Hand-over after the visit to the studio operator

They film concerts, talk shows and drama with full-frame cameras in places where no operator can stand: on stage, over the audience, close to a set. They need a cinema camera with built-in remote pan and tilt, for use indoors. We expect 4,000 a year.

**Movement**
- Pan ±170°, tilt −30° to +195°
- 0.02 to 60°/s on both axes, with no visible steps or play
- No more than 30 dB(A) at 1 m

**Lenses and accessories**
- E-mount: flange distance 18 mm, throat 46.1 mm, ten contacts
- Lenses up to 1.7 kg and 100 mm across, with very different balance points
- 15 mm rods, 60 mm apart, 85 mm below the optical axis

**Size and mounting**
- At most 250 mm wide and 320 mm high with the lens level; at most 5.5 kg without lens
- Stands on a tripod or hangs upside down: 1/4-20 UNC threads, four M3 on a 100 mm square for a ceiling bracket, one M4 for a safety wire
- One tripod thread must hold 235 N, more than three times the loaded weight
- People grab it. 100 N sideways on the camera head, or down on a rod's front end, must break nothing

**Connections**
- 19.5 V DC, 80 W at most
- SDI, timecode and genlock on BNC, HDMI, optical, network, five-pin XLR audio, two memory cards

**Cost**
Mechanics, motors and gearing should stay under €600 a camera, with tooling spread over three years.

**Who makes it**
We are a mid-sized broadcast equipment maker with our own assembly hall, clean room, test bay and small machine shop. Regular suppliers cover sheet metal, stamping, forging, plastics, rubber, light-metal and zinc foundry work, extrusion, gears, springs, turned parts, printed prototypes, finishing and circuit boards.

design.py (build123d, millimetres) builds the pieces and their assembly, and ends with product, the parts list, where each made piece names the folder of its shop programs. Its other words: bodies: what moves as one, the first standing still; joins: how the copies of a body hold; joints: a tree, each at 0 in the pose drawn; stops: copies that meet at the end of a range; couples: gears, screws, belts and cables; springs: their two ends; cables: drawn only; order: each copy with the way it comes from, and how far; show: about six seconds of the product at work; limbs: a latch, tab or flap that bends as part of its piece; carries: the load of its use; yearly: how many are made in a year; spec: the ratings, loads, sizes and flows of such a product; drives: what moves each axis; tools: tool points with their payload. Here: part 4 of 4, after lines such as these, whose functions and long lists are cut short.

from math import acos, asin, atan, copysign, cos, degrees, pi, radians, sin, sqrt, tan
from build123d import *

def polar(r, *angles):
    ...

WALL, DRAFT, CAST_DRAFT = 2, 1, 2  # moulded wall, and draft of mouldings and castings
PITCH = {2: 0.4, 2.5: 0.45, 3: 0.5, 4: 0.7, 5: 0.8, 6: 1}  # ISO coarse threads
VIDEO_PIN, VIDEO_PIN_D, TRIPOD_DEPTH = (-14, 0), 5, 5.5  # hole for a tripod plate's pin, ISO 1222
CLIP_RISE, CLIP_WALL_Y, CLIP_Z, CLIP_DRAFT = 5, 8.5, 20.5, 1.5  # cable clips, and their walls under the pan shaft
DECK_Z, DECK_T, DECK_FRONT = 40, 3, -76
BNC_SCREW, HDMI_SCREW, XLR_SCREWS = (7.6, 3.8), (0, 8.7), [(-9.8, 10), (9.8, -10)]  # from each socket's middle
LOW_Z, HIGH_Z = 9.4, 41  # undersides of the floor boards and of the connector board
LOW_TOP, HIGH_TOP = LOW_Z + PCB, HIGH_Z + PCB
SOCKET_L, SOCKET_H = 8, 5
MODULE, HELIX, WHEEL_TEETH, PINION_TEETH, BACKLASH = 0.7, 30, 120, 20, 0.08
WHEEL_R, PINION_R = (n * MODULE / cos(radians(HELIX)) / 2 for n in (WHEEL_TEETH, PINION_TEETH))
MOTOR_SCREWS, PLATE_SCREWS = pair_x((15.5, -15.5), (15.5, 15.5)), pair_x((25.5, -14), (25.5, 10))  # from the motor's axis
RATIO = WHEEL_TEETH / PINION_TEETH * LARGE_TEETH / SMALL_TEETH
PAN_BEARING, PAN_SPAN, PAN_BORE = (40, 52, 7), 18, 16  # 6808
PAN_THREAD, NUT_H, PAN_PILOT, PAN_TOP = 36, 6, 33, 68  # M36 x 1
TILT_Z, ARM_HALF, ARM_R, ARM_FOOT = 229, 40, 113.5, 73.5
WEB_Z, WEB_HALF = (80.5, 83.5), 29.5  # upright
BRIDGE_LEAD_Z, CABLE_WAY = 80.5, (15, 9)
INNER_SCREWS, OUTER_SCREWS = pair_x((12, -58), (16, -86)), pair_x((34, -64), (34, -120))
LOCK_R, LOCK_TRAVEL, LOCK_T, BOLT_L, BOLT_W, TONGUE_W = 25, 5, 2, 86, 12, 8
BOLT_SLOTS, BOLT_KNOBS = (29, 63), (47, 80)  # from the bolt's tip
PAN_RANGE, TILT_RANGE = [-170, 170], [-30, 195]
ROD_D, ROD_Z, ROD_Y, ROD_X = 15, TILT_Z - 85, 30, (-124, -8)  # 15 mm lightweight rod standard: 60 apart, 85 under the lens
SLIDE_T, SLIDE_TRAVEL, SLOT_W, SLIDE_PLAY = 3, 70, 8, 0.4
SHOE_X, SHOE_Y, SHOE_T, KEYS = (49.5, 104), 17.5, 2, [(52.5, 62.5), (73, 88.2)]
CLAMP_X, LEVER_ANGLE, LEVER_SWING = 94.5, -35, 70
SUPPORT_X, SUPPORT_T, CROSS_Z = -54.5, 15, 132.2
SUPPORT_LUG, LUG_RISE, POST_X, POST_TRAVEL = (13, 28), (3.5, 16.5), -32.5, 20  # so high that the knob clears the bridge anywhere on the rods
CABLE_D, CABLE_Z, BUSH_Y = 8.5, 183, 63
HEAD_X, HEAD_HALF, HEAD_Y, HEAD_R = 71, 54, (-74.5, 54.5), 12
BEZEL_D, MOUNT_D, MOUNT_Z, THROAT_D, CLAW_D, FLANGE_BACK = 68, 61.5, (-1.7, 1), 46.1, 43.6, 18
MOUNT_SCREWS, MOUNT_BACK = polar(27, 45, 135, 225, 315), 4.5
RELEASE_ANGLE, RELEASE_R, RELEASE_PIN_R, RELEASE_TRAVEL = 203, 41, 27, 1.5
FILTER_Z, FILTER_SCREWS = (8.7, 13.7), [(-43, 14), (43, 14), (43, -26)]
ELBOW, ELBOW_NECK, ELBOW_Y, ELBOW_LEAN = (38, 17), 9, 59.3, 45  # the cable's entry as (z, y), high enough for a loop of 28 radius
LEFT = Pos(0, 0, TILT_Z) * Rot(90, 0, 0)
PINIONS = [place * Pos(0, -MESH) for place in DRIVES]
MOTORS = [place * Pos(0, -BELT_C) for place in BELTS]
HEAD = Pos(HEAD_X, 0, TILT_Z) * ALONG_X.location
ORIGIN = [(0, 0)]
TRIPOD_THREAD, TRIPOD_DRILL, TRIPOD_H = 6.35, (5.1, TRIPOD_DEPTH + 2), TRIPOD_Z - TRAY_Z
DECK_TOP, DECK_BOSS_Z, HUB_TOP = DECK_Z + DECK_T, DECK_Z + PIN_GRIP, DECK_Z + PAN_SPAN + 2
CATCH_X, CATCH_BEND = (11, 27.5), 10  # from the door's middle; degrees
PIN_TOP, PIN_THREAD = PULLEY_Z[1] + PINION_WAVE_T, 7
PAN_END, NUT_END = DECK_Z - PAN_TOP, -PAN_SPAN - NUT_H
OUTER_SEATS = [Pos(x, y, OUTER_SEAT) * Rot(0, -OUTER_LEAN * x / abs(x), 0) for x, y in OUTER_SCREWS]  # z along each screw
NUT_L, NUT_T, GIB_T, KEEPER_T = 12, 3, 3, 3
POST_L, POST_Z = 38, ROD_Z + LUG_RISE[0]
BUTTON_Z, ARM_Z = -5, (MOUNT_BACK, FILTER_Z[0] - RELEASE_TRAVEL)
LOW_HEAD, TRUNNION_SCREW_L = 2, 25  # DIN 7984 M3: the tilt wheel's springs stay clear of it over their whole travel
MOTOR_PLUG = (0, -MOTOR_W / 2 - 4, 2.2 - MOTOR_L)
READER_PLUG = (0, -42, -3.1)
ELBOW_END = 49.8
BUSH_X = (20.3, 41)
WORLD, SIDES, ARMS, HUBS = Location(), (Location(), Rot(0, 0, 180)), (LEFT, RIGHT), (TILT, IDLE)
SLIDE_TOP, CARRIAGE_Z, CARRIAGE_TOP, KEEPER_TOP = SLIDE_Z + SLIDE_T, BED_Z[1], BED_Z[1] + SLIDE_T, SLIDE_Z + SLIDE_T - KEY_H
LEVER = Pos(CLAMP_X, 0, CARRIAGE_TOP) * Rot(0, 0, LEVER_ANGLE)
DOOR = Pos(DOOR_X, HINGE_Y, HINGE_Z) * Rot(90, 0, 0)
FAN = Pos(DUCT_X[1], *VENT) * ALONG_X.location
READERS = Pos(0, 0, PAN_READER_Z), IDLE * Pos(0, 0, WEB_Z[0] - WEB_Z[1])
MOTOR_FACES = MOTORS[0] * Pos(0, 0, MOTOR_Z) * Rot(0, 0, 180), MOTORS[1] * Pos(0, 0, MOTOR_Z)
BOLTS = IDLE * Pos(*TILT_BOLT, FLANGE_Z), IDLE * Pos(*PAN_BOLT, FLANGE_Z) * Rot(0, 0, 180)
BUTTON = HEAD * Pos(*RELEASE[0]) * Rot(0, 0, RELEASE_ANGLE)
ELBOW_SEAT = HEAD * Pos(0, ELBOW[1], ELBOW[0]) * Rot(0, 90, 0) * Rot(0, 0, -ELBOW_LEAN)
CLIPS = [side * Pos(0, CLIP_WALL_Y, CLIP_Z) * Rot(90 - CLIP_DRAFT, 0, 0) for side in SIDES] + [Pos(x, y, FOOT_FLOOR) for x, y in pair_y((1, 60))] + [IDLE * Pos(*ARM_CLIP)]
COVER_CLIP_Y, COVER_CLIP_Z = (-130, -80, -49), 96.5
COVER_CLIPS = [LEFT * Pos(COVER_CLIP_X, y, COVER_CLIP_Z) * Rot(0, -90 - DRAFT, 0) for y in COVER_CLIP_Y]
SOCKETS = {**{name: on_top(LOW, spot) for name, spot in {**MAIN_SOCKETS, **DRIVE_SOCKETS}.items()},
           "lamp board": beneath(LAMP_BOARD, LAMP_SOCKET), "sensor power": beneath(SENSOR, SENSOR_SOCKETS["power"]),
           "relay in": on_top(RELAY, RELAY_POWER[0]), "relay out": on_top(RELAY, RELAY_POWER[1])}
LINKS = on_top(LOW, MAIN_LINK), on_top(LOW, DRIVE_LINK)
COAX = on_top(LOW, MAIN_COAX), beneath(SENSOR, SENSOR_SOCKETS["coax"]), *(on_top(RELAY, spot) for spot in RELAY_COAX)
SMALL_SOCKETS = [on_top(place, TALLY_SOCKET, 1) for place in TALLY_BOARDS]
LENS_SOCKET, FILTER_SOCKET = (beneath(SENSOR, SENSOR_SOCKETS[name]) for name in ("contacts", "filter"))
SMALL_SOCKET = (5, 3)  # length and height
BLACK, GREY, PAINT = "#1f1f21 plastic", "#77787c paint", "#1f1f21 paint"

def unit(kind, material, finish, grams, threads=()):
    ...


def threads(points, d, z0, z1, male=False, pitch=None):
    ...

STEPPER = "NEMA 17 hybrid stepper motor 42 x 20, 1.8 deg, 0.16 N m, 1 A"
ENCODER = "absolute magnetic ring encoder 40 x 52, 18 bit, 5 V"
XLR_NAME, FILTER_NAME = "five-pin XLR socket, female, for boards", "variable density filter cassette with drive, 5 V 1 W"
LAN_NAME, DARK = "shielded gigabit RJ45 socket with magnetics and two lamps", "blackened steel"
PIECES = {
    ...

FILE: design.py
    "Motor stator": unit(STEPPER, "steel", DARK, 110, threads(MOTOR_SCREWS, 3, 0, -4.5)),
    "Motor rotor": unit(STEPPER, "steel", "steel", 35),
    "Motor pulley": unit("GT2 timing pulley, 16 teeth, press-on, bore 5 with flat", "aluminium", "aluminium", 2),
    "Nut screw": unit("set screw M3 x 5 with a brass tip", "steel", DARK, 0.2, threads(ORIGIN, 3, 0, -5, True)),
    "Belt": unit("GT2 timing belt 216 x 6", "rubber", "black rubber", 2),
    "Encoder ring": unit(ENCODER, "steel", DARK, 12),
    "Encoder reader": unit(ENCODER, "plastic", "green plastic", 3),
    "Stop buffer": unit("urethane tube 7 x 11, cut to 6", "rubber", "black rubber", 0.4),
    "Trunnion screw": unit("low head socket cap screw DIN 7984 M3 x 25, class 08.8", "steel", "zinc steel", 1.4, threads(ORIGIN, 3, 0, -TRUNNION_SCREW_L, True)),
    "Shoulder screw": unit("shoulder screw M3, shoulder 4 x 2.8, head 9", "steel", "steel", 1, threads(ORIGIN, 3, 0, -5, True)),
    "Clamp nut": unit("sliding T-nut M6 for an 8 mm slot, 12 x 15 x 5.4", "steel", "zinc steel", 5, threads(ORIGIN, 6, SLIDE_T - 0.6, -NUT_T)),
    "Standoff": unit("hexagon standoff M3 x 30, male and female", "brass", "brass", 6,
                     threads(ORIGIN, 3, 0, -6, True) + threads(ORIGIN, 3, HIGH_Z - LOW_TOP, HIGH_Z - LOW_TOP - 7)),
    "Fan": unit("axial fan 40 x 40 x 10 with sunk screw holes, 12 V 1.5 W", "plastic", BLACK, 16),
    "Processor": unit("image processor chip with its memory in the package, BGA 27 x 27, core 1 V 12 W, ports 3.3 V", "plastic", "black plastic", 5),
    "Chip pad": unit("soft thermal pad of acrylic rubber, self-adhesive, 24 x 24 x 1, 3 W/mK", "rubber", "grey rubber", 1.2),
    "Image sensor": unit("full-frame CMOS image sensor 35.6 x 23.8, 3.3 V 2 W", "glass", "#27404a plastic", 14),
    "Filter unit": unit(FILTER_NAME, "plastic", BLACK, 45),
    "Filter glass": unit(FILTER_NAME, "glass", "clear", 8),
    "Lens contacts": unit("lens contact block, ten spring pins", "plastic", BLACK, 1),
    "Card slots": unit("double card socket, CFexpress type A and SD, 3.3 V", "steel", "steel", 14),
    "Stacking connector": unit("high-speed board stacking connector 2 x 30, pitch 0.8, 30 high, 2 A a pin", "plastic", "black plastic", 6),
    "Lead socket": unit("JST PH socket and plug, 4 ways, 2 A", "plastic", "white plastic", 0.6),
    "Link socket": unit("JST PH socket and plug, 6 ways, 2 A", "plastic", "white plastic", 0.8),
    "Coax socket": unit("micro-coaxial socket and plug, 30 ways, pitch 0.5", "steel", "steel", 1),
    "Small socket": unit("JST SH socket and plug, 3 ways, 1 A", "plastic", "white plastic", 0.2),
    "Lens socket": unit("JST SH socket and plug, 10 ways, 1 A", "plastic", "white plastic", 0.4),
    "Filter socket": unit("JST SH socket and plug, 4 ways, 1 A", "plastic", "white plastic", 0.2),
    "DC jack": unit("DC jack 6.5 x 4.4 with centre pin, 24 V 5 A", "plastic", "black plastic", 4),
    "Network socket": unit(LAN_NAME, "steel", "steel", 7),
    "Speed lamp": unit(LAN_NAME, "plastic", "#c9c04a plastic", 0.05),
    "Link lamp": unit(LAN_NAME, "plastic", "#2fae78 plastic", 0.05),
    "Option socket": unit("shielded RJ45 socket", "steel", "steel", 5),
    "Option cap": unit("rubber dust cap for RJ45, with tether", "rubber", "black rubber", 1),
    "Optical plug": unit("rubber dust plug for an SFP cage", "rubber", "black rubber", 1),
    "Timecode socket": unit("BNC socket, angled, axis 5.2 over the board", "brass", "nickel", 12, threads([BNC_SCREW], 2.5, 0, -6)),
    "Genlock socket": unit("BNC socket, angled, axis 7.2 over the board", "brass", "nickel", 13, threads([BNC_SCREW], 2.5, 0, -6)),
    "SDI socket": unit("12G BNC bulkhead socket, angled", "brass", "nickel", 18, threads(ORIGIN, 12.7, 0, 6, True, 0.907)),
    "SDI nut": unit("panel nut 1/2-28", "brass", "nickel", 1, threads(ORIGIN, 12.7, 0, 2.4, pitch=0.907)),
    "Optical cage": unit("SFP+ cage and connector on a riser", "steel", "steel", 9),
    "HDMI socket": unit("HDMI type A socket with flange", "steel", "steel", 3, threads([HDMI_SCREW], 3, 0, -2.5)),
    "Audio socket": unit(XLR_NAME, "zinc", "nickel", 19, threads(XLR_SCREWS, 2.5, 0, -6)),
    "Audio insert": unit(XLR_NAME, "plastic", "black plastic", 3),
    "Audio latch": unit(XLR_NAME, "steel", "nickel", 0.5),
    "Setup switch": unit("piano DIP switch, 4 ways", "plastic", "black plastic", 1),
    "Reset switch": unit("angled tact switch, axis 6.6 over the board", "plastic", "black plastic", 0.6),
    "Board bracket": unit("solder-on panel bracket M2.5", "brass", "nickel", 2, threads(ORIGIN, 2.5, 0, -2.5)),
    "Cord clamp": unit("push-in nylon cord clamp", "PA6", BLACK, 2),
    "Cable grommet": unit("oval snap-in cable bush 15 x 9", "PA6", BLACK, 0.2),
    "Cable clip": unit("self-adhesive open cable clip, window 11 x 3.4", "PA6", "white plastic", 0.3),
    "Pan sleeve": unit("nylon tube 16 x 15, cut to 37.5", "PA6", "white plastic", 1),
    "Tilt sleeve": unit("nylon tube 13 x 12, cut to 20.5", "PA6", "white plastic", 0.5),
    "Cable bush": unit("strain relief bush for 8.5 mm cable", "rubber", "black rubber", 2),
    "Cable elbow": unit("angled strain relief for 8.5 mm cable", "rubber", "black rubber", 2),
}
PIECES["Pinion pin"]["threads"] = threads(ORIGIN, 3, PIN_TOP, PIN_TOP - PIN_THREAD)
PIECES["Tripod socket"]["threads"] = threads(ORIGIN, TRIPOD_THREAD, 0, TRIPOD_DEPTH, pitch=1.27)
PIECES["Pan shaft"]["threads"] = threads(ORIGIN, PAN_THREAD, NUT_END, -19, True, 1)
PIECES["Pan nut"]["threads"] = threads(ORIGIN, PAN_THREAD, 0, NUT_H, pitch=1)
PIECES["Support screw"]["threads"] = threads(ORIGIN, 6, 2, POST_L - 5, True)
PIECES["Lens support"]["threads"] = [{"male": False, "d": 6, "pitch": 1, "from": [0, LUG_RISE[1], POST_X - SUPPORT_X], "to": [0, LUG_RISE[0], POST_X - SUPPORT_X]}]


def c(name, first=1, last=None):
    """The copies first to last of a piece."""
    return [f"{name}-{k}" for k in range(first, (last or first) + 1)]


def one(*names):
    return [f"{name}-1" for name in names]


def share(name, k, count):
    """The copies of a piece that go to joint or side k."""
    return c(name, (k - 1) * count + 1, k * count)


def wheel_stack(k):
    return c("Fixed wheel", k) + c("Sliding wheel", k) + share("Wheel spring", k, 3) + c("Spring retainer", k) + share("Wheel screw", k, 3)


def pinion_body(k):
    return c("Pinion", k) + c("Large pulley", k) + share("Pinion bearing outer ring", k, 2)


RELAY_PARTS = c("Lead socket", 12, 13) + c("Coax socket", 3, 4)
SENSOR_FRONT, SENSOR_BACK = c("Image sensor"), c("Lead socket", 11) + c("Coax socket", 2) + one("Lens socket", "Filter socket")
BODIES = {
    "base": one("Tray"),
    "yoke": [*one("Yoke foot", "Foot lid", "Pan shaft", "Pan nut", "Nut screw", "Relay board", "Encoder ring", "Turntable", "Drive upright", "Idle upright", "Left inner cover", "Right inner cover",
                  "Left outer cover", "Right outer cover", "Bridge cover", "Preload washer", "Pan sleeve"), *wheel_stack(1), *c("Cable grommet", 1, 2), *c("Pan bearing inner ring", 1, 2),
             *c("Foot screw", 1, 4), *c("Turntable screw", 1, 4), *c("Dowel", 1, 4), *c("Cable clip", 3, 8), *c("Upright screw", 1, 8), *c("Inner cover screw", 1, 8),
             *c("Lid screw", 1, 12), *c("Relay screw", 1, 2), *RELAY_PARTS,
             *c("Outer cover screw", 1, 8), *c("Tally lens", 1, 2), *c("Tally board", 1, 2), *c("Small socket", 1, 2), *c("Tally screw", 1, 4),
             *c("Bridge screw", 1, 4), *c("Friction washer", 1, 4), *c("Shoulder screw", 1, 4), *c("Tilt bearing outer ring", 1, 2), *c("Stop buffer", 2, 3),
             *c("Reader screw", 3, 4), *c("Pinion bearing inner ring", 3, 4), *c("Motor screw", 5, 8), *c("Plate screw", 5, 8),
             *(f"{name}-2" for name in ("Encoder reader", "Pinion pin", "Pinion wave washer", "Pinion washer", "Pinion screw", "Motor stator", "Motor pad", "Motor plate", "Belt"))],
    "cradle": [*one("Bed", "Drive cheek", "Idle cheek", "Lock plate", "Cable bush", "Cable guard", "Lens support", "Lens strap", "Slide plate", "Tilt sleeve"), *wheel_stack(2),
               *c("Encoder ring", 2), *c("Tilt bearing inner ring", 1, 2), *c("Trunnion", 1, 2), *c("Trunnion screw", 1, 6), *c("Lock plate screw", 1, 3),
               *c("Cheek screw", 1, 4), *c("Cheek cover", 1, 2), *c("Cheek cover screw", 1, 6), *c("Rod", 1, 2), *c("Rod screw", 1, 2),
               *c("Cross screw", 1, 2), *c("Cup washer", 1, 2), *c("Slide screw", 1, 8), *c("Dowel", 5, 12)],
    "head": [*one("Head shell", "Carriage", "Clamp nut", "Nut keeper", "Rear cover", "Corner cover", "Lens mount", "Lens contacts", "Release spring", "Filter unit", "Filter glass",
                  "Mount spring", "Sensor gasket", "Sensor board", "Image sensor", "Sensor pad", "Heat spreader", "Cable elbow", "Slide shoe", "Slide gib", "Tongue screw"),
             *c("Carriage screw", 1, 4), *c("Shoe screw", 1, 2), *c("Head screw", 1, 4), *c("Corner screw", 1, 2), *c("Mount screw", 1, 4), *c("Contact screw", 1, 2),
             *c("Filter screw", 1, 3), *c("Sensor screw", 1, 3), *c("Sensor shim", 1, 3), *c("Sensor washer", 1, 3), *SENSOR_BACK],
    "pan pinion": pinion_body(1), "pan rotor": c("Motor rotor", 1) + c("Motor pulley", 1),
    "tilt pinion": pinion_body(2), "tilt rotor": c("Motor rotor", 2) + c("Motor pulley", 2),
    "tilt lock": c("Lock bolt", 1) + c("Lock knob", 1) + c("Knob screw", 1),
    "pan lock": c("Lock bolt", 2) + c("Lock knob", 2) + c("Knob screw", 2),
    "lever": one("Clamp bolt", "Clamp lever"), "release": one("Release button", "Release pin"),
    "support": one("Support screw", "Support pad"), "door": one("Card door") + c("Hinge pin", 1, 2),
}
X, Y, Z = [1, 0, 0], [0, 1, 0], [0, 0, 1]
FORE, PORT, UNDER = [-1, 0, 0], [0, -1, 0], [0, 0, -1]


def spot(place, *point):
    return [round(v, 3) for v in (place * Pos(*point or (0, 0, 0))).position]


def heading(place, *way):
    return [round(b - a, 3) for a, b in zip(spot(place), spot(place, *way))]


def joint(name, kind, on, moves, at, axis, **more):
    return {"name": name, "type": kind, "on": on, "moves": moves, "at": at, "axis": axis, **more}


JOINTS = [
    joint("pan", "hinge", "base", "yoke", [0, 0, DECK_Z + PAN_SPAN / 2], Z, range=PAN_RANGE),
    joint("tilt", "hinge", "yoke", "cradle", [0, 0, TILT_Z], Y, range=TILT_RANGE),
    joint("balance", "slide", "cradle", "head", [sum(SHOE_X) / 2, 0, SLIDE_TOP], FORE, range=[0, SLIDE_TRAVEL], after={"clamp": LEVER_SWING},
          holds_by=one("Clamp nut", "Slide plate")),
    joint("clamp", "screw", "head", "lever", spot(LEVER), Z, pitch=PITCH[6], range=[0, LEVER_SWING], holds_by=one("Clamp bolt", "Clamp nut")),
    joint("pan pinion", "hinge", "base", "pan pinion", spot(PINIONS[0], 0, 0, 12), Z),
    joint("pan rotor", "hinge", "base", "pan rotor", spot(MOTORS[0]), Z),
    joint("tilt pinion", "hinge", "yoke", "tilt pinion", spot(PINIONS[1], 0, 0, 12), Y),
    joint("tilt rotor", "hinge", "yoke", "tilt rotor", spot(MOTORS[1]), Y),
    joint("tilt lock", "slide", "yoke", "tilt lock", spot(BOLTS[0], 0, -BOLT_KNOBS[0], 1), Z, range=[0, LOCK_TRAVEL], holds_by=["Friction washer-1", "Lock bolt-1"]),
    joint("pan lock", "slide", "yoke", "pan lock", spot(BOLTS[1], 0, -BOLT_KNOBS[0], 1), UNDER, range=[0, LOCK_TRAVEL], holds_by=["Friction washer-3", "Lock bolt-2"]),
    joint("lens release", "slide", "head", "release", spot(BUTTON), X, range=[0, RELEASE_TRAVEL]),
    joint("lens support", "screw", "cradle", "support", [POST_X, 0, ROD_Z], Z, pitch=PITCH[6], range=[-POST_TRAVEL * 360, 0], holds_by=one("Support screw", "Lens support")),
    joint("card door", "hinge", "base", "door", spot(DOOR), X, range=[0, 90], after={"catch": CATCH_BEND}, holds_by=one("Card door", "Base shell")),
]


def joined(how, host, *copies):
    return [[copy, host, how] for copy in copies]


MAIN_PARTS = [*one("Processor", "Card slots", "Stacking connector", "Genlock socket", "Audio socket", "Setup switch", "Reset switch", "Link socket", "Coax socket"), *c("Lead socket", 1, 3)]
DRIVE_PARTS = c("Lead socket", 4, 9) + c("Link socket", 2)
UPPER_PARTS = one("DC jack", "Timecode socket", "HDMI socket", "Board bracket", "Network socket", "Option socket")
LOWER_PARTS = one("SDI socket", "Optical cage")
JOINS = [
    *joined("press", "Tray-1", *c("Tripod socket", 1, 2)), *joined("glue", "Tray-1", *c("Rubber foot", 1, 4)),
    *joined("solder", "Main board-1", *MAIN_PARTS), *joined("solder", "Drive board-1", *DRIVE_PARTS),
    *joined("solder", "Connector board-1", *UPPER_PARTS, *LOWER_PARTS), *joined("solder", "Sensor board-1", *SENSOR_FRONT, *SENSOR_BACK),
    *joined("solder", "Relay board-1", *RELAY_PARTS), ["Option cap-1", "Option socket-1", "press"], ["Optical plug-1", "Optical cage-1", "press"],
    ["Lead socket-10", "Lamp board-1", "solder"], ["Small socket-1", "Tally board-1", "solder"], ["Small socket-2", "Tally board-2", "solder"],
    *joined("press", "Base shell-1", *c("Insert", 1, 9)), *joined("press", "Duct-1", *c("Insert", 10, 13)),  # knurled, and melted in
    ["Audio insert-1", "Audio socket-1", "press"],
    ["Audio latch-1", "Audio socket-1", "press"],  # the tab clicks into its socket once the panel is on
    ["Earth nut-1", "Rear panel-1", "press"], ["Cord clamp-1", "Rear panel-1", "snap"], ["Front window-1", "Base shell-1", "glue"],
    *joined("glue", "Rear panel-1", *one("Rear window", "Service cover", "Fan gasket")), *joined("glue", "Card door-1", *c("Hinge pin", 1, 2)),
    ["Pinion pin-1", "Pan deck-1", "press"], ["Pinion pin-2", "Drive upright-1", "press"], *joined("press", "Yoke foot-1", *c("Dowel", 1, 4)),
    *joined("press", "Bed-1", *c("Dowel", 9, 12)), ["Tilt bearing outer ring-1", "Drive upright-1", "glue"],
    ["Stop buffer-1", "Pan deck-1", "glue"], *joined("glue", "Idle upright-1", *c("Stop buffer", 2, 3), "Cable clip-5"),
    *joined("glue", "Tray-1", *c("Cable clip", 1, 2)), *joined("glue", "Yoke foot-1", *c("Cable clip", 3, 4)), *joined("glue", "Left outer cover-1", *c("Cable clip", 6, 8)),
    *(pair for k in (1, 2) for pair in (
        *joined("press", f"Pinion-{k}", f"Large pulley-{k}", *share("Pinion bearing outer ring", k, 2)), *joined("press", f"Trunnion-{k}", *share("Dowel", k + 2, 2)),
        *joined("glue", f"Pinion pin-{k}", *share("Pinion bearing inner ring", k, 2)), [f"Pan bearing inner ring-{k}", "Pan shaft-1", "press"],
        [f"Motor pulley-{k}", f"Motor rotor-{k}", "press"], [f"Tilt bearing inner ring-{k}", f"Trunnion-{k}", "press"], [f"Rod-{k}", "Lens support-1", "clamp"])),
    ["Chip pad-1", "Heat sink-1", "glue"], ["Encoder ring-1", "Yoke foot-1", "glue"], ["Encoder ring-2", "Trunnion-2", "glue"],
    ["Tally lens-1", "Left outer cover-1", "glue"], ["Tally lens-2", "Right outer cover-1", "glue"],
    ["Cable guard-1", "Idle cheek-1", "glue"], ["Support pad-1", "Support screw-1", "glue"], ["Lens strap-1", "Lens support-1", "clamp"], ["Clamp lever-1", "Clamp bolt-1", "press"],
    ["Release pin-1", "Release button-1", "glue"], ["Sensor gasket-1", "Filter unit-1", "glue"],
    ["Pan sleeve-1", "Pan shaft-1", "glue"], ["Tilt sleeve-1", "Trunnion-2", "glue"], ["Cable grommet-1", "Drive upright-1", "snap"], ["Cable grommet-2", "Idle upright-1", "snap"],
]


# Order of assembly
def put(copies, way=None, travel=40, **more):
    copies = copies if isinstance(copies, list) else [copies if copies[0] == "@" else f"{copies}-1"]
    return {"put": copies, **({"from": way, "travel": travel} if way else {}), **more}


def group(name, steps, way, travel, **more):
    """Built aside, then put in as one."""
    return [{"group": name, "steps": steps}, put("@" + name, way, travel, **more)]


def against(way):
    return [-v for v in way]


def bearing(name, k):
    return c(f"{name} bearing inner ring", k) + c(f"{name} bearing outer ring", k)

def drive_steps(k, way):
    """Wheel stack, pinion, motor and belt of joint k, from the side "way"."""
    pinion = [put(c("Pinion", k)), put(bearing("Pinion", 2 * k - 1), against(way)), put(bearing("Pinion", 2 * k), way), put(c("Large pulley", k), way)]
    motor = [put(c("Motor stator", k) + c("Motor rotor", k)), put(c("Motor pad", k), way), put(c("Motor plate", k), way),
             put(share("Motor screw", k, 4), way), put(c("Motor pulley", k), way)]
    return [put(c("Pinion pin", k), way), put(c("Fixed wheel", k), way), put(c("Sliding wheel", k), way), put(share("Wheel spring", k, 3), way),
            put(c("Spring retainer", k), way), put(share("Wheel screw", k, 3), way),
            *group(f"pinion {k}", pinion, way, 30, lead=-2 * pi * PINION_R / tan(radians(HELIX)), at=spot(PINIONS[k - 1])),
            put(c("Pinion wave washer", k), way), put(c("Pinion washer", k), way), put(c("Pinion screw", k), way),
            *group(f"motor {k}", motor, way, 45), put(share("Plate screw", k, 4), way),
            put(c("Belt", k), in_place="wound")]  # a closed belt, rolled on over the large pulley's open side before the plate is set


def outer_cover_steps(k, cover, way, *inside):
    steps = [put(cover), *inside, put(c("Tally lens", k), Z), *group(f"tally {k}", [put(c("Tally board", k)), put(c("Small socket", k), way)], against(way), 30),
             put(share("Tally screw", k, 2), against(way))]
    screws = [put(share("Outer cover screw", k, 4)[n::2], heading(ARMS[k - 1] * OUTER_SEATS[n], 0, 0, -1), 40) for n in (0, 1)]
    return [*group(f"outer cover {k}", steps, way, 40), *screws]


def cheek_steps(k, cheek, way, *inside):
    steps = [put(cheek), *inside, put(c("Cheek cover", k), against(way), 15), put(share("Cheek cover screw", k, 3), against(way))]
    return [put(share("Dowel", k + 4, 2), way), *group(f"cheek {k}", steps, way, 40), put(share("Cheek screw", k, 2), way)]


HEAD_STEPS = [
    put("Head shell"), put("Mount spring", FORE), put("Lens mount", FORE), put(c("Mount screw", 1, 4), FORE), put("Lens contacts", X, 60), put(c("Contact screw", 1, 2), X, 60),
    *group("release", [put("Release button"), put("Release pin", FORE)], X, 60), put("Release spring", X, 60),
    put(one("Filter unit", "Filter glass"), X, 60), put(c("Filter screw", 1, 3), X, 60), put("Sensor gasket", X, 60),
    put(c("Sensor shim", 1, 3), X), *group("sensor", [put("Sensor board"), put(SENSOR_FRONT, FORE), put(SENSOR_BACK, X)], X, 60), put("Sensor pad", X),
    put(c("Sensor washer", 1, 3), X), put("Heat spreader", X), put(c("Sensor screw", 1, 3), X)]
SLIDE_STEPS = [
    put("Slide plate"), put("Slide shoe", Z), put("Carriage", Z), put("Clamp nut", UNDER), put("Slide gib", UNDER), put("Nut keeper", UNDER),
    put(c("Shoe screw", 1, 2) + c("Tongue screw"), Z), put("Clamp bolt", Z), put("Clamp lever", Z), *group("head", HEAD_STEPS, Z, 40), put(c("Carriage screw", 1, 4), UNDER)]
LAST_ON_HEAD = one("Cable elbow", "Rear cover", "Corner cover") + c("Head screw", 1, 4) + c("Corner screw", 1, 2)
SLID_FORWARD = {copy: [-SLIDE_TRAVEL, 0, 0] for body in ("head", "lever", "release") for copy in BODIES[body] if copy not in LAST_ON_HEAD}
# The leads are plugged into the floor boards first, and drawn up through the pan shaft as the deck comes down; the foot's lid then shuts them in.
# The head's lead lies in the idle cheek before its cover goes on. Its plugs pass the trunnion end on, and go into the relay and sensor boards
ORDER = [
    put("Tray"), put(c("Tripod socket", 1, 2), Z), put(c("Rubber foot", 1, 4), UNDER), put(c("Cable clip", 1), X, 20), put(c("Cable clip", 2), X, 20),
    *group("main board", [put("Main board"), put(MAIN_PARTS + c("Audio insert"), Z), *group("sink", [put("Heat sink"), put("Chip pad", UNDER)], Z, 40),
                          put(c("Sink screw", 1, 2), UNDER)], Z, 60),
    *group("drive board", [put("Drive board"), put(DRIVE_PARTS, Z)], Z, 60), put(c("Board screw", 1, 6), Z),
    *group("cooler", [put("Duct"), put(c("Insert", 10, 13), X), put("Fan", X), put(c("Fan screw", 1, 4), X)], Z, 60), put(c("Duct screw", 1, 2), Z), put(c("Standoff", 1, 4), Z),
    *group("connector board", [put("Connector board"), put(UPPER_PARTS + one("Speed lamp", "Link lamp"), Z), put(LOWER_PARTS, UNDER)], Z, 60), put(c("Board screw", 7, 10), Z),
    *group("pan joint", [put("Pan deck"), put(bearing("Pan", 1), UNDER), put("Outer spacer", UNDER),
                         *group("pan shaft", [put("Pan shaft"), put(bearing("Pan", 2), Z)], UNDER, 50), put("Bearing retainer", UNDER),
                         put(c("Retainer screw", 1, 3), UNDER), *group("nut", [put("Pan nut"), put("Nut screw", PORT)], Z, 40),
                         put("Pan sleeve", Z), *drive_steps(1, UNDER),
                         put("Encoder reader", Z), put(c("Reader screw", 1, 2), Z), put("Stop buffer", Z)], Z, 70),
    put(c("Deck screw", 1, 4), UNDER, 55),
    *group("shell", [put("Base shell"), put(c("Insert", 1, 5), X), put(c("Insert", 6, 7), PORT), put(c("Insert", 8, 9), Y), put("Front window", X),
                     *group("lamps", [put("Lamp board"), put(c("Lead socket", 10), X)], X, 30), put(c("Lamp screw", 1, 2), X),
                     *group("door", [put("Card door"), put(c("Hinge pin", 1), X), put(c("Hinge pin", 2), FORE)], UNDER, 40)], Z, 90),
    put(c("Shell screw", 1, 4), Z),
    *group("panel", [put("Rear panel"), put(one("Earth nut", "Rear window", "Fan gasket"), FORE), put(one("Service cover", "Cord clamp"), X)], X, 40),
    put(one("Option cap", "Optical plug"), X), put(one("Earth washer", "SDI nut", "Audio latch"), X), put(c("Panel screw", 1, 7) + c("Socket screw", 1, 5), X),
    *group("turntable", [put("Yoke foot"), put(c("Dowel", 1, 2), PORT), put(c("Dowel", 3, 4), Y), put("Turntable", UNDER), put(c("Turntable screw", 1, 4), UNDER),
                         put("Encoder ring", UNDER), put(c("Cable clip", 3, 4), Z)], Z, 40),
    put(c("Foot screw", 1, 4), Z), put("Foot lid", Z), put(c("Lid screw", 1, 12), Z),
    *group("left upright", [put("Drive upright"), put("Cable grommet", PORT)], PORT, 50), put(c("Upright screw", 1, 4), PORT),
    *group("right upright", [put("Idle upright"), put(c("Encoder reader", 2), PORT), put(c("Reader screw", 3, 4), PORT),
                             put(c("Stop buffer", 2, 3) + c("Cable grommet", 2) + c("Cable clip", 5), Y)], Y, 50), put(c("Upright screw", 5, 8), Y),
    put("Left inner cover", path=[[0, 20, 0], [0, 0, 220]]), put(c("Inner cover screw", 1, 4), PORT),
    put("Right inner cover", path=[[0, -20, 0], [0, 0, 220]]), put(c("Inner cover screw", 5, 8), Y),
    put("Bridge cover", Z), put(c("Bridge screw", 1, 2), X), put(c("Bridge screw", 3, 4), FORE),
    *group("cradle", [put("Bed"), *cheek_steps(1, "Drive cheek", PORT), *cheek_steps(2, "Idle cheek", Y, put("Cable bush", PORT))], Z, 170),
    *group("drive trunnion", [put("Trunnion"), put(bearing("Tilt", 1), Y), put(c("Dowel", 5, 6), Y)], PORT, 40), put(c("Trunnion screw", 1, 3), PORT), put("Preload washer", Y),
    *group("idle trunnion", [put(c("Trunnion", 2)), put("Tilt sleeve", Y), put(c("Encoder ring", 2), Y), put(bearing("Tilt", 2), PORT),
                             put(c("Dowel", 7, 8), PORT), put("Lock plate", Y), put(c("Lock plate screw", 1, 3), Y)], Y, 40),
    put(c("Trunnion screw", 4, 6), Y), *drive_steps(2, PORT),
    put(c("Lock bolt", 1), Y), put(c("Lock bolt", 2), path=[[0, 0, 5], [0, 40, 0]]), put(c("Friction washer", 1, 4), Y), put(c("Shoulder screw", 1, 4), Y),
    put(c("Lock knob", 1, 2), PORT), put(c("Knob screw", 1, 2), Y),
    *group("relay", [put("Relay board"), put(RELAY_PARTS, Y)], Y, 40), put(c("Relay screw", 1, 2), Y),
    *outer_cover_steps(1, "Left outer cover", PORT, put(c("Cable clip", 6, 8), FORE, 20)), *outer_cover_steps(2, "Right outer cover", Y), put("Cable guard", X),
    *group("slide", SLIDE_STEPS, Z, 160), put(c("Slide screw", 1, 6), Z), put(c("Slide screw", 7, 8), Z, aside=SLID_FORWARD),
    put("Cable elbow", X), put("Rear cover", X), put(c("Head screw", 1, 2), PORT), put(c("Head screw", 3, 4), Y), put("Corner cover", X), put(c("Corner screw", 1, 2), X),
    put(c("Rod", 1, 2), FORE), put(c("Rod screw", 1, 2), Z),
    *group("support", [put("Lens support"), put("Support screw", UNDER, 50), put("Support pad", Z), put(c("Cup washer", 1), PORT), put(c("Cross screw", 1), PORT),
                       put(c("Cup washer", 2), Y), put(c("Cross screw", 2), Y)], FORE, 110),
    put("Lens strap", in_place="wound"),  # threaded through the support's slots, and closed round the lens
]


# Cables
def leaves(body, socket, length=SOCKET_L, high=SOCKET_H):
    return body, spot(socket, length / 2, 0, high / 2), heading(socket, 1, 0, 0)


def enters(body, socket, length=SOCKET_L, high=SOCKET_H):
    return body, spot(socket, length / 2, 0, high / 2), heading(socket, -1, 0, 0)


def gathered(socket, y, skew=0):
    """A lead for the pan shaft leaves its socket with its wires gathered at y, toward its clip"""
    body, (x, _, z), way = leaves("base", socket)
    return body, (x, y, z), (way[0], skew, 0)


def lead(d, finish, *points):
    return {"d": d, "finish": finish, "through": [[body, list(at), list(way)] for body, at, way in points]}


def cores(colours, *points):
    """Single wires, side by side along one way."""
    shifts = polar(0.55, *(45 + 360 * k / len(colours) for k in range(len(colours))))
    return [lead(0.8, f"{colour} rubber", *((body, (x + u, y + v, z + (u - v) / 2), way) for body, (x, y, z), way in points)) for colour, (u, v) in zip(colours, shifts)]


def through_pan(x, y, came, goes, bend):
    """From the floor boards, heading along x, up the hollow pan shaft and into the bridge, heading along y."""
    return [("base", (x - came * bend, y, LEAD_Z), (came, 0, 0)), ("base", (x, y, LEAD_Z + bend), Z), ("base", (x, y, 30), Z),
            ("yoke", (x, y, BRIDGE_LEAD_Z - bend), Z), ("yoke", (x, y + goes * bend, BRIDGE_LEAD_Z), (0, goes, 0))]


def to_relay(x, socket):
    return [("yoke", (x, WEB_Z[1], BRIDGE_LEAD_Z), Y), enters("yoke", socket)]


def to_cheek(socket, side):
    """A head bundle: from the relay board up the right arm, through the trunnion and down the cheek to the bush."""
    clipped = [("yoke", spot(CLIPS[4], -side, y, CLIP_RISE), Z) for y in (-3, 3)]
    return [leaves("yoke", socket), *clipped, ("yoke", (side, 100, TILT_Z - 11), Z), ("yoke", (side, 89, TILT_Z), PORT),
            ("cradle", (side, 73, TILT_Z), PORT), ("cradle", (side, 63.4, TILT_Z - 10), UNDER), ("cradle", (side, 63.4, CABLE_Z + 14 - side), UNDER),
            ("cradle", (BUSH_X[0], 63.4, CABLE_Z + side), X)]


def to_tally(k, x, side, in_arm):
    """Up the pan shaft, along the bridge and up the outside of an upright; side is the arm's y."""
    rising = [("base", (-11.5, side * 11, LEAD_Z + 2), (0, -side, 0)), ("base", (-7.5, side * 4, LEAD_Z + 2), X), ("base", (-4.2, side * 3.5, CLIP_Z - 1.5), Z),
              ("base", (-4.2, side * 3.5, 30), Z), ("yoke", (-4.2, side * 3.5, 74), Z), ("yoke", (-4.2, side * 10, BRIDGE_LEAD_Z), (0, side, 0))]
    return [*rising, ("yoke", (x, side * 55, BRIDGE_LEAD_Z), (0, side, 0)), ("yoke", (x, side * WEB_Z[1], BRIDGE_LEAD_Z), (0, side, 0)),
            *(("yoke", at, way) for at, way in in_arm), enters("yoke", SMALL_SOCKETS[k], *SMALL_SOCKET)]


# The left tally's lead goes through its clips and round the cover's screw posts; its slack stays below the lowest clip
LEFT_LEAD_Z, POST_BERTH = 100.5, 4.9
IN_CLIPS = [(spot(clip, LEFT_LEAD_Z - COVER_CLIP_Z, 0, CLIP_RISE), Z) for clip in COVER_CLIPS]
ROUND_POSTS = [(spot(LEFT, x - POST_BERTH, y, LEFT_LEAD_Z), Z) for x, y in OUTER_SCREWS if x > 0]
UP_LEFT_ARM = [((16, -97.5, 86), (1, -0.3, 0.35)), *sorted(IN_CLIPS + ROUND_POSTS, key=lambda point: point[0][2]), ((32, -LEFT_LEAD_Z, 215), Z)]
UP_RIGHT_ARM = [((-7, 100, 90), (-0.6, 0.3, 0.7)), ((-29, 102, 128), Z), ((-29, 102, 190), Z)]
LEAD_Z, CLIP_Y = LOW_TOP + SOCKET_H / 2, CLIP_WALL_Y - CLIP_RISE
ELBOW_INSIDE = [spot(HEAD, ELBOW_END, ELBOW[1] + s * 1.6, ELBOW[0]) for s in (-1, 1)]
SIGNAL, POWER = "grey rubber", "red rubber"
TALLY_CORES, LAMP_CORES = ("red", "green", "black"), ("red", "yellow", "white", "black")
# Rails, all from the DC jack (19.5 V, 4.1 A) through the connector board's 5 A fuse and the stacking connector:
#   19.5 V, 1.5 A  main board to drive board by the link lead; feeds both TMC2209 drivers (2 A each, set to 1 A and 64 microsteps)
#   12 V, 1.3 A    main board's converter to the fan and to the core's converter
#   1 V, 12 A      the core's converter to the processor
#   5 V, 1.5 A     main board's converter, by the power leads and the relay board, to the sensor board, the lens's motors and the filter
#   3.3 V, 2 A     main board's converter to the processor's ports, both cards, network, genlock and audio chips and the lamp board; from it 1.2 V and 1.8 V
#   5 V, 0.5 A     connector board's converter to the HDMI socket and its own 3.3 V and 2.5 V regulators (optical module, line drivers)
#   5 V, 0.3 A     drive board's converter to both readers, the braking relay and its own 3.3 V regulator (controller, tally lamps)
#   3.3 V, 0.8 A   sensor board's converter to the image sensor and the lens's logic
# The lens takes its 5 V and 3.3 V through a switch and a resettable fuse each (1.1 and 0.35 A) on the sensor board; its detect contact turns both on.
# Pan motor and tilt motor: their drivers, each by a four-core lead. Pan and tilt reader: controller inputs, each by a four-core lead.
# Tally boards: controller outputs, each by a three-core lead. Image sensor and lens link: the processor, by the 30-way micro-coaxial leads.
# Lens contacts: the sensor board, by a ten-way flat lead; filter: by a four-way one.
# There is no holding brake and no stop button: the controller's enable line cuts both drivers, and without power a relay shorts the tilt motor.
CABLES = [
    lead(3, SIGNAL, gathered(COAX[0], -CLIP_Y), *through_pan(2, -CLIP_Y, -1, 1, 9.5), ("yoke", (1.5, 30, BRIDGE_LEAD_Z), Y), *to_relay(1.5, COAX[2])),
    lead(3, POWER, gathered(SOCKETS["head power"], 6.5, -0.6), *through_pan(1, CLIP_Y, -1, 1, 11)[1:], ("yoke", (4.6, 40, BRIDGE_LEAD_Z), Y), *to_relay(4.6, SOCKETS["relay in"])),
    lead(3, SIGNAL, *to_cheek(COAX[3], -1.6)),
    lead(3, POWER, *to_cheek(SOCKETS["relay out"], 1.6)),
    lead(CABLE_D, "black rubber", ("cradle", (BUSH_X[1], BUSH_Y, CABLE_Z), X), ("cradle", (56, BUSH_Y - 1, CABLE_Z - 0.5), (1, -0.1, 0)),
         ("head", spot(ELBOW_SEAT, 0, -10, ELBOW_Y), heading(ELBOW_SEAT, 0, 1, 0))),
    lead(3, SIGNAL, ("head", ELBOW_INSIDE[0], PORT), enters("head", COAX[1])),
    lead(3, POWER, ("head", ELBOW_INSIDE[1], PORT), enters("head", SOCKETS["sensor power"])),
    lead(2.5, POWER, leaves("base", LINKS[0]), ("base", (-6, 38, LEAD_Z), (-0.7, 0.7, 0)), ("base", (-24, 48, LEAD_Z), FORE), enters("base", LINKS[1])),
    lead(2.5, "blue rubber", gathered(SOCKETS["tilt motor"], -CLIP_Y), *through_pan(-1.2, -CLIP_Y, 1, -1, 8), ("yoke", (0, -69, BRIDGE_LEAD_Z), PORT),
         ("yoke", spot(MOTOR_FACES[1], *MOTOR_PLUG), Z)),
    lead(2.5, "blue rubber", leaves("base", SOCKETS["pan motor"]), ("base", (-44, 54, 20), (0.5, 0.5, 0.7)), ("base", (-39, 62, DECK_Z), Z),
         ("base", (-27, 66, 51), X), ("base", (5, 62, 51), X), ("base", spot(MOTOR_FACES[0], *MOTOR_PLUG), X)),
    lead(2, SIGNAL, gathered(SOCKETS["tilt reader"], CLIP_Y), *through_pan(-1.6, CLIP_Y, 1, 1, 7), ("yoke", (-3, 70, BRIDGE_LEAD_Z), Y), ("yoke", (-3, 77.3, 88), Z),
         ("yoke", (6.5, 77.3, 118), Z), ("yoke", (6.5, 77.3, 140), Z), ("yoke", spot(READERS[1], *READER_PLUG), Z)),
    lead(2, SIGNAL, leaves("base", SOCKETS["pan reader"]), ("base", (-36, -62, 32), Z), ("base", (-36, -62, DECK_TOP + 2), Z), ("base", (-20, -58, 56), (1, 0, 0.2)),
         ("base", (-8, -55, 58), (1, 0.4, 0)), ("base", spot(READERS[0], *READER_PLUG), Y)),
    *cores(TALLY_CORES, leaves("base", SOCKETS["left tally"]), *to_tally(0, 3.5, -1, UP_LEFT_ARM)),
    *cores(TALLY_CORES, leaves("base", SOCKETS["right tally"]), *to_tally(1, -1, 1, UP_RIGHT_ARM)),
    *cores(LAMP_CORES, leaves("base", SOCKETS["lamp board"]), ("base", (-76, -10, 18.5), X), ("base", (-12, -24, 18.5), X), enters("base", SOCKETS["lamp"])),
    *(lead(1.2, colour, ("base", spot(FAN, -20, -12, 3 + s), PORT), ("base", (115 + s, -26, 15), (-0.3, -1, -0.3)), enters("base", SOCKETS["fan"] * Pos(0, -s)))
      for s, colour in ((-1, POWER), (1, "black rubber"))),
    lead(1.5, "orange rubber", ("head", spot(HEAD, 9, -29.1, MOUNT_BACK + 0.8), UNDER), ("head", spot(HEAD, 17, -46, 14), X), enters("head", LENS_SOCKET, *SMALL_SOCKET)),
    lead(1, "orange rubber", ("head", spot(HEAD, -18, -30, sum(FILTER_Z) / 2), UNDER), ("head", spot(HEAD, -18, -45.5, 16.5), X), enters("head", FILTER_SOCKET, *SMALL_SOCKET)),
]

PULL_OUT = 0.16 * 0.72 * RATIO * 0.83  # N m at a joint: the motor at 1 A keeps 72% of its holding torque at 300 rpm; belt and gears pass 83%
HAND = 100  # N
product = {
    "name": "Pan-tilt cinema camera",
    "yearly": 4000,
    "pieces": PIECES,
    "bodies": BODIES,
    "joins": JOINS,
    "joints": JOINTS,
    "limbs": [{"name": "catch", "of": "Card door-1", "box": [[CATCH_X[0] - 0.2, 17.3, -7.4], [CATCH_X[1] + 0.2, 23, 4]], "at": spot(DOOR, sum(CATCH_X) / 2, 18.4, -7.4), "axis": X, "range": [0, CATCH_BEND]}],
    "stops": [{"joint": "balance", "at": at, "between": one(piece, "Slide plate")} for at, piece in ((0, "Clamp nut"), (SLIDE_TRAVEL, "Slide shoe"))]
    + [{"joint": name, "at": at, "between": [f"Lock bolt-{k}", f"Shoulder screw-{2 * k}"]} for k, name in ((1, "tilt lock"), (2, "pan lock")) for at in (0, LOCK_TRAVEL)]
    + [{"joint": "lens release", "at": 0, "between": one("Release button", "Head shell")},
       {"joint": "lens release", "at": RELEASE_TRAVEL, "between": one("Release button", "Filter unit")},
       {"joint": "lens support", "at": 0, "between": one("Support screw", "Lens support")},
       {"joint": "lens support", "at": -POST_TRAVEL * 360, "between": one("Support pad", "Lens support")}],
    "couples": [couple for k, axis in ((1, "pan"), (2, "tilt")) for couple in (
        {"follows": f"{axis} pinion", "drive": axis, "ratio": -WHEEL_TEETH / PINION_TEETH, "between": [f"Pinion-{k}", f"Fixed wheel-{k}"]},
        {"follows": f"{axis} rotor", "drive": f"{axis} pinion", "between": [f"Motor pulley-{k}", f"Large pulley-{k}"], "belt": f"Belt-{k}"})],
    "springs": [{"copy": "Release spring-1", "from": ["release", spot(BUTTON, 0, 0, BUTTON_Z + WALL)], "to": ["head", spot(BUTTON, 0, 0, FILTER_Z[0])]}],
    # 60 degrees a second is 300 rpm at the motor. Head and lens at their worst balance ask 1.8 N m, a start within 0.2 s 0.15 more.
    # Without power the shorted tilt motor drags up to 0.8 N m, so a balanced head sinks slowly; the tilt lock holds it for transport
    "drives": [{"joint": axis, "by": [f"Motor stator-{k}", f"Motor rotor-{k}"], "rated": round(0.8 * PULL_OUT, 1), "peak": round(PULL_OUT, 1), "speed": 60, "brake": False}
               for k, axis in ((1, "pan"), (2, "tilt"))],
    "tools": [{"on": "Lens mount-1", "at": spot(HEAD, 0, 0, MOUNT_Z[0]), "payload_kg": 1.7}],
    "carries": [{"on": one("Lens mount"), "newtons": 17}],
    "cables": CABLES,
    "order": ORDER,
    "show": [{"move": {"pan": 70, "tilt": -25}, "seconds": 1.2}, {"move": {"pan": -110, "tilt": 35}, "seconds": 2.5}, {"light": True, "seconds": 0.3},
             {"move": {"pan": -40, "tilt": 120}, "seconds": 1.5}, {"move": {"pan": 0, "tilt": 0}, "seconds": 2}],
    "spec": {"grams": 4600, "size": [None, 227, 289], "volts": 19.5, "watts": 80,
             "mates": [["Tripod socket-1", "1/4-20"], ["Tripod socket-2", "1/4-20"], ["Tray-1", "holes 100"], ["Tray-1", "M4"]],
             "loads": [{"on": "Tripod socket-1", "newtons": 235, "way": UNDER},
                       {"on": "Head shell-1", "newtons": HAND, "way": Y, "at": spot(HEAD, -HEAD_HALF, 0, 20)},
                       {"on": "Rod-1", "newtons": HAND, "way": UNDER, "at": [ROD_X[0], -ROD_Y, ROD_Z]}]},
}
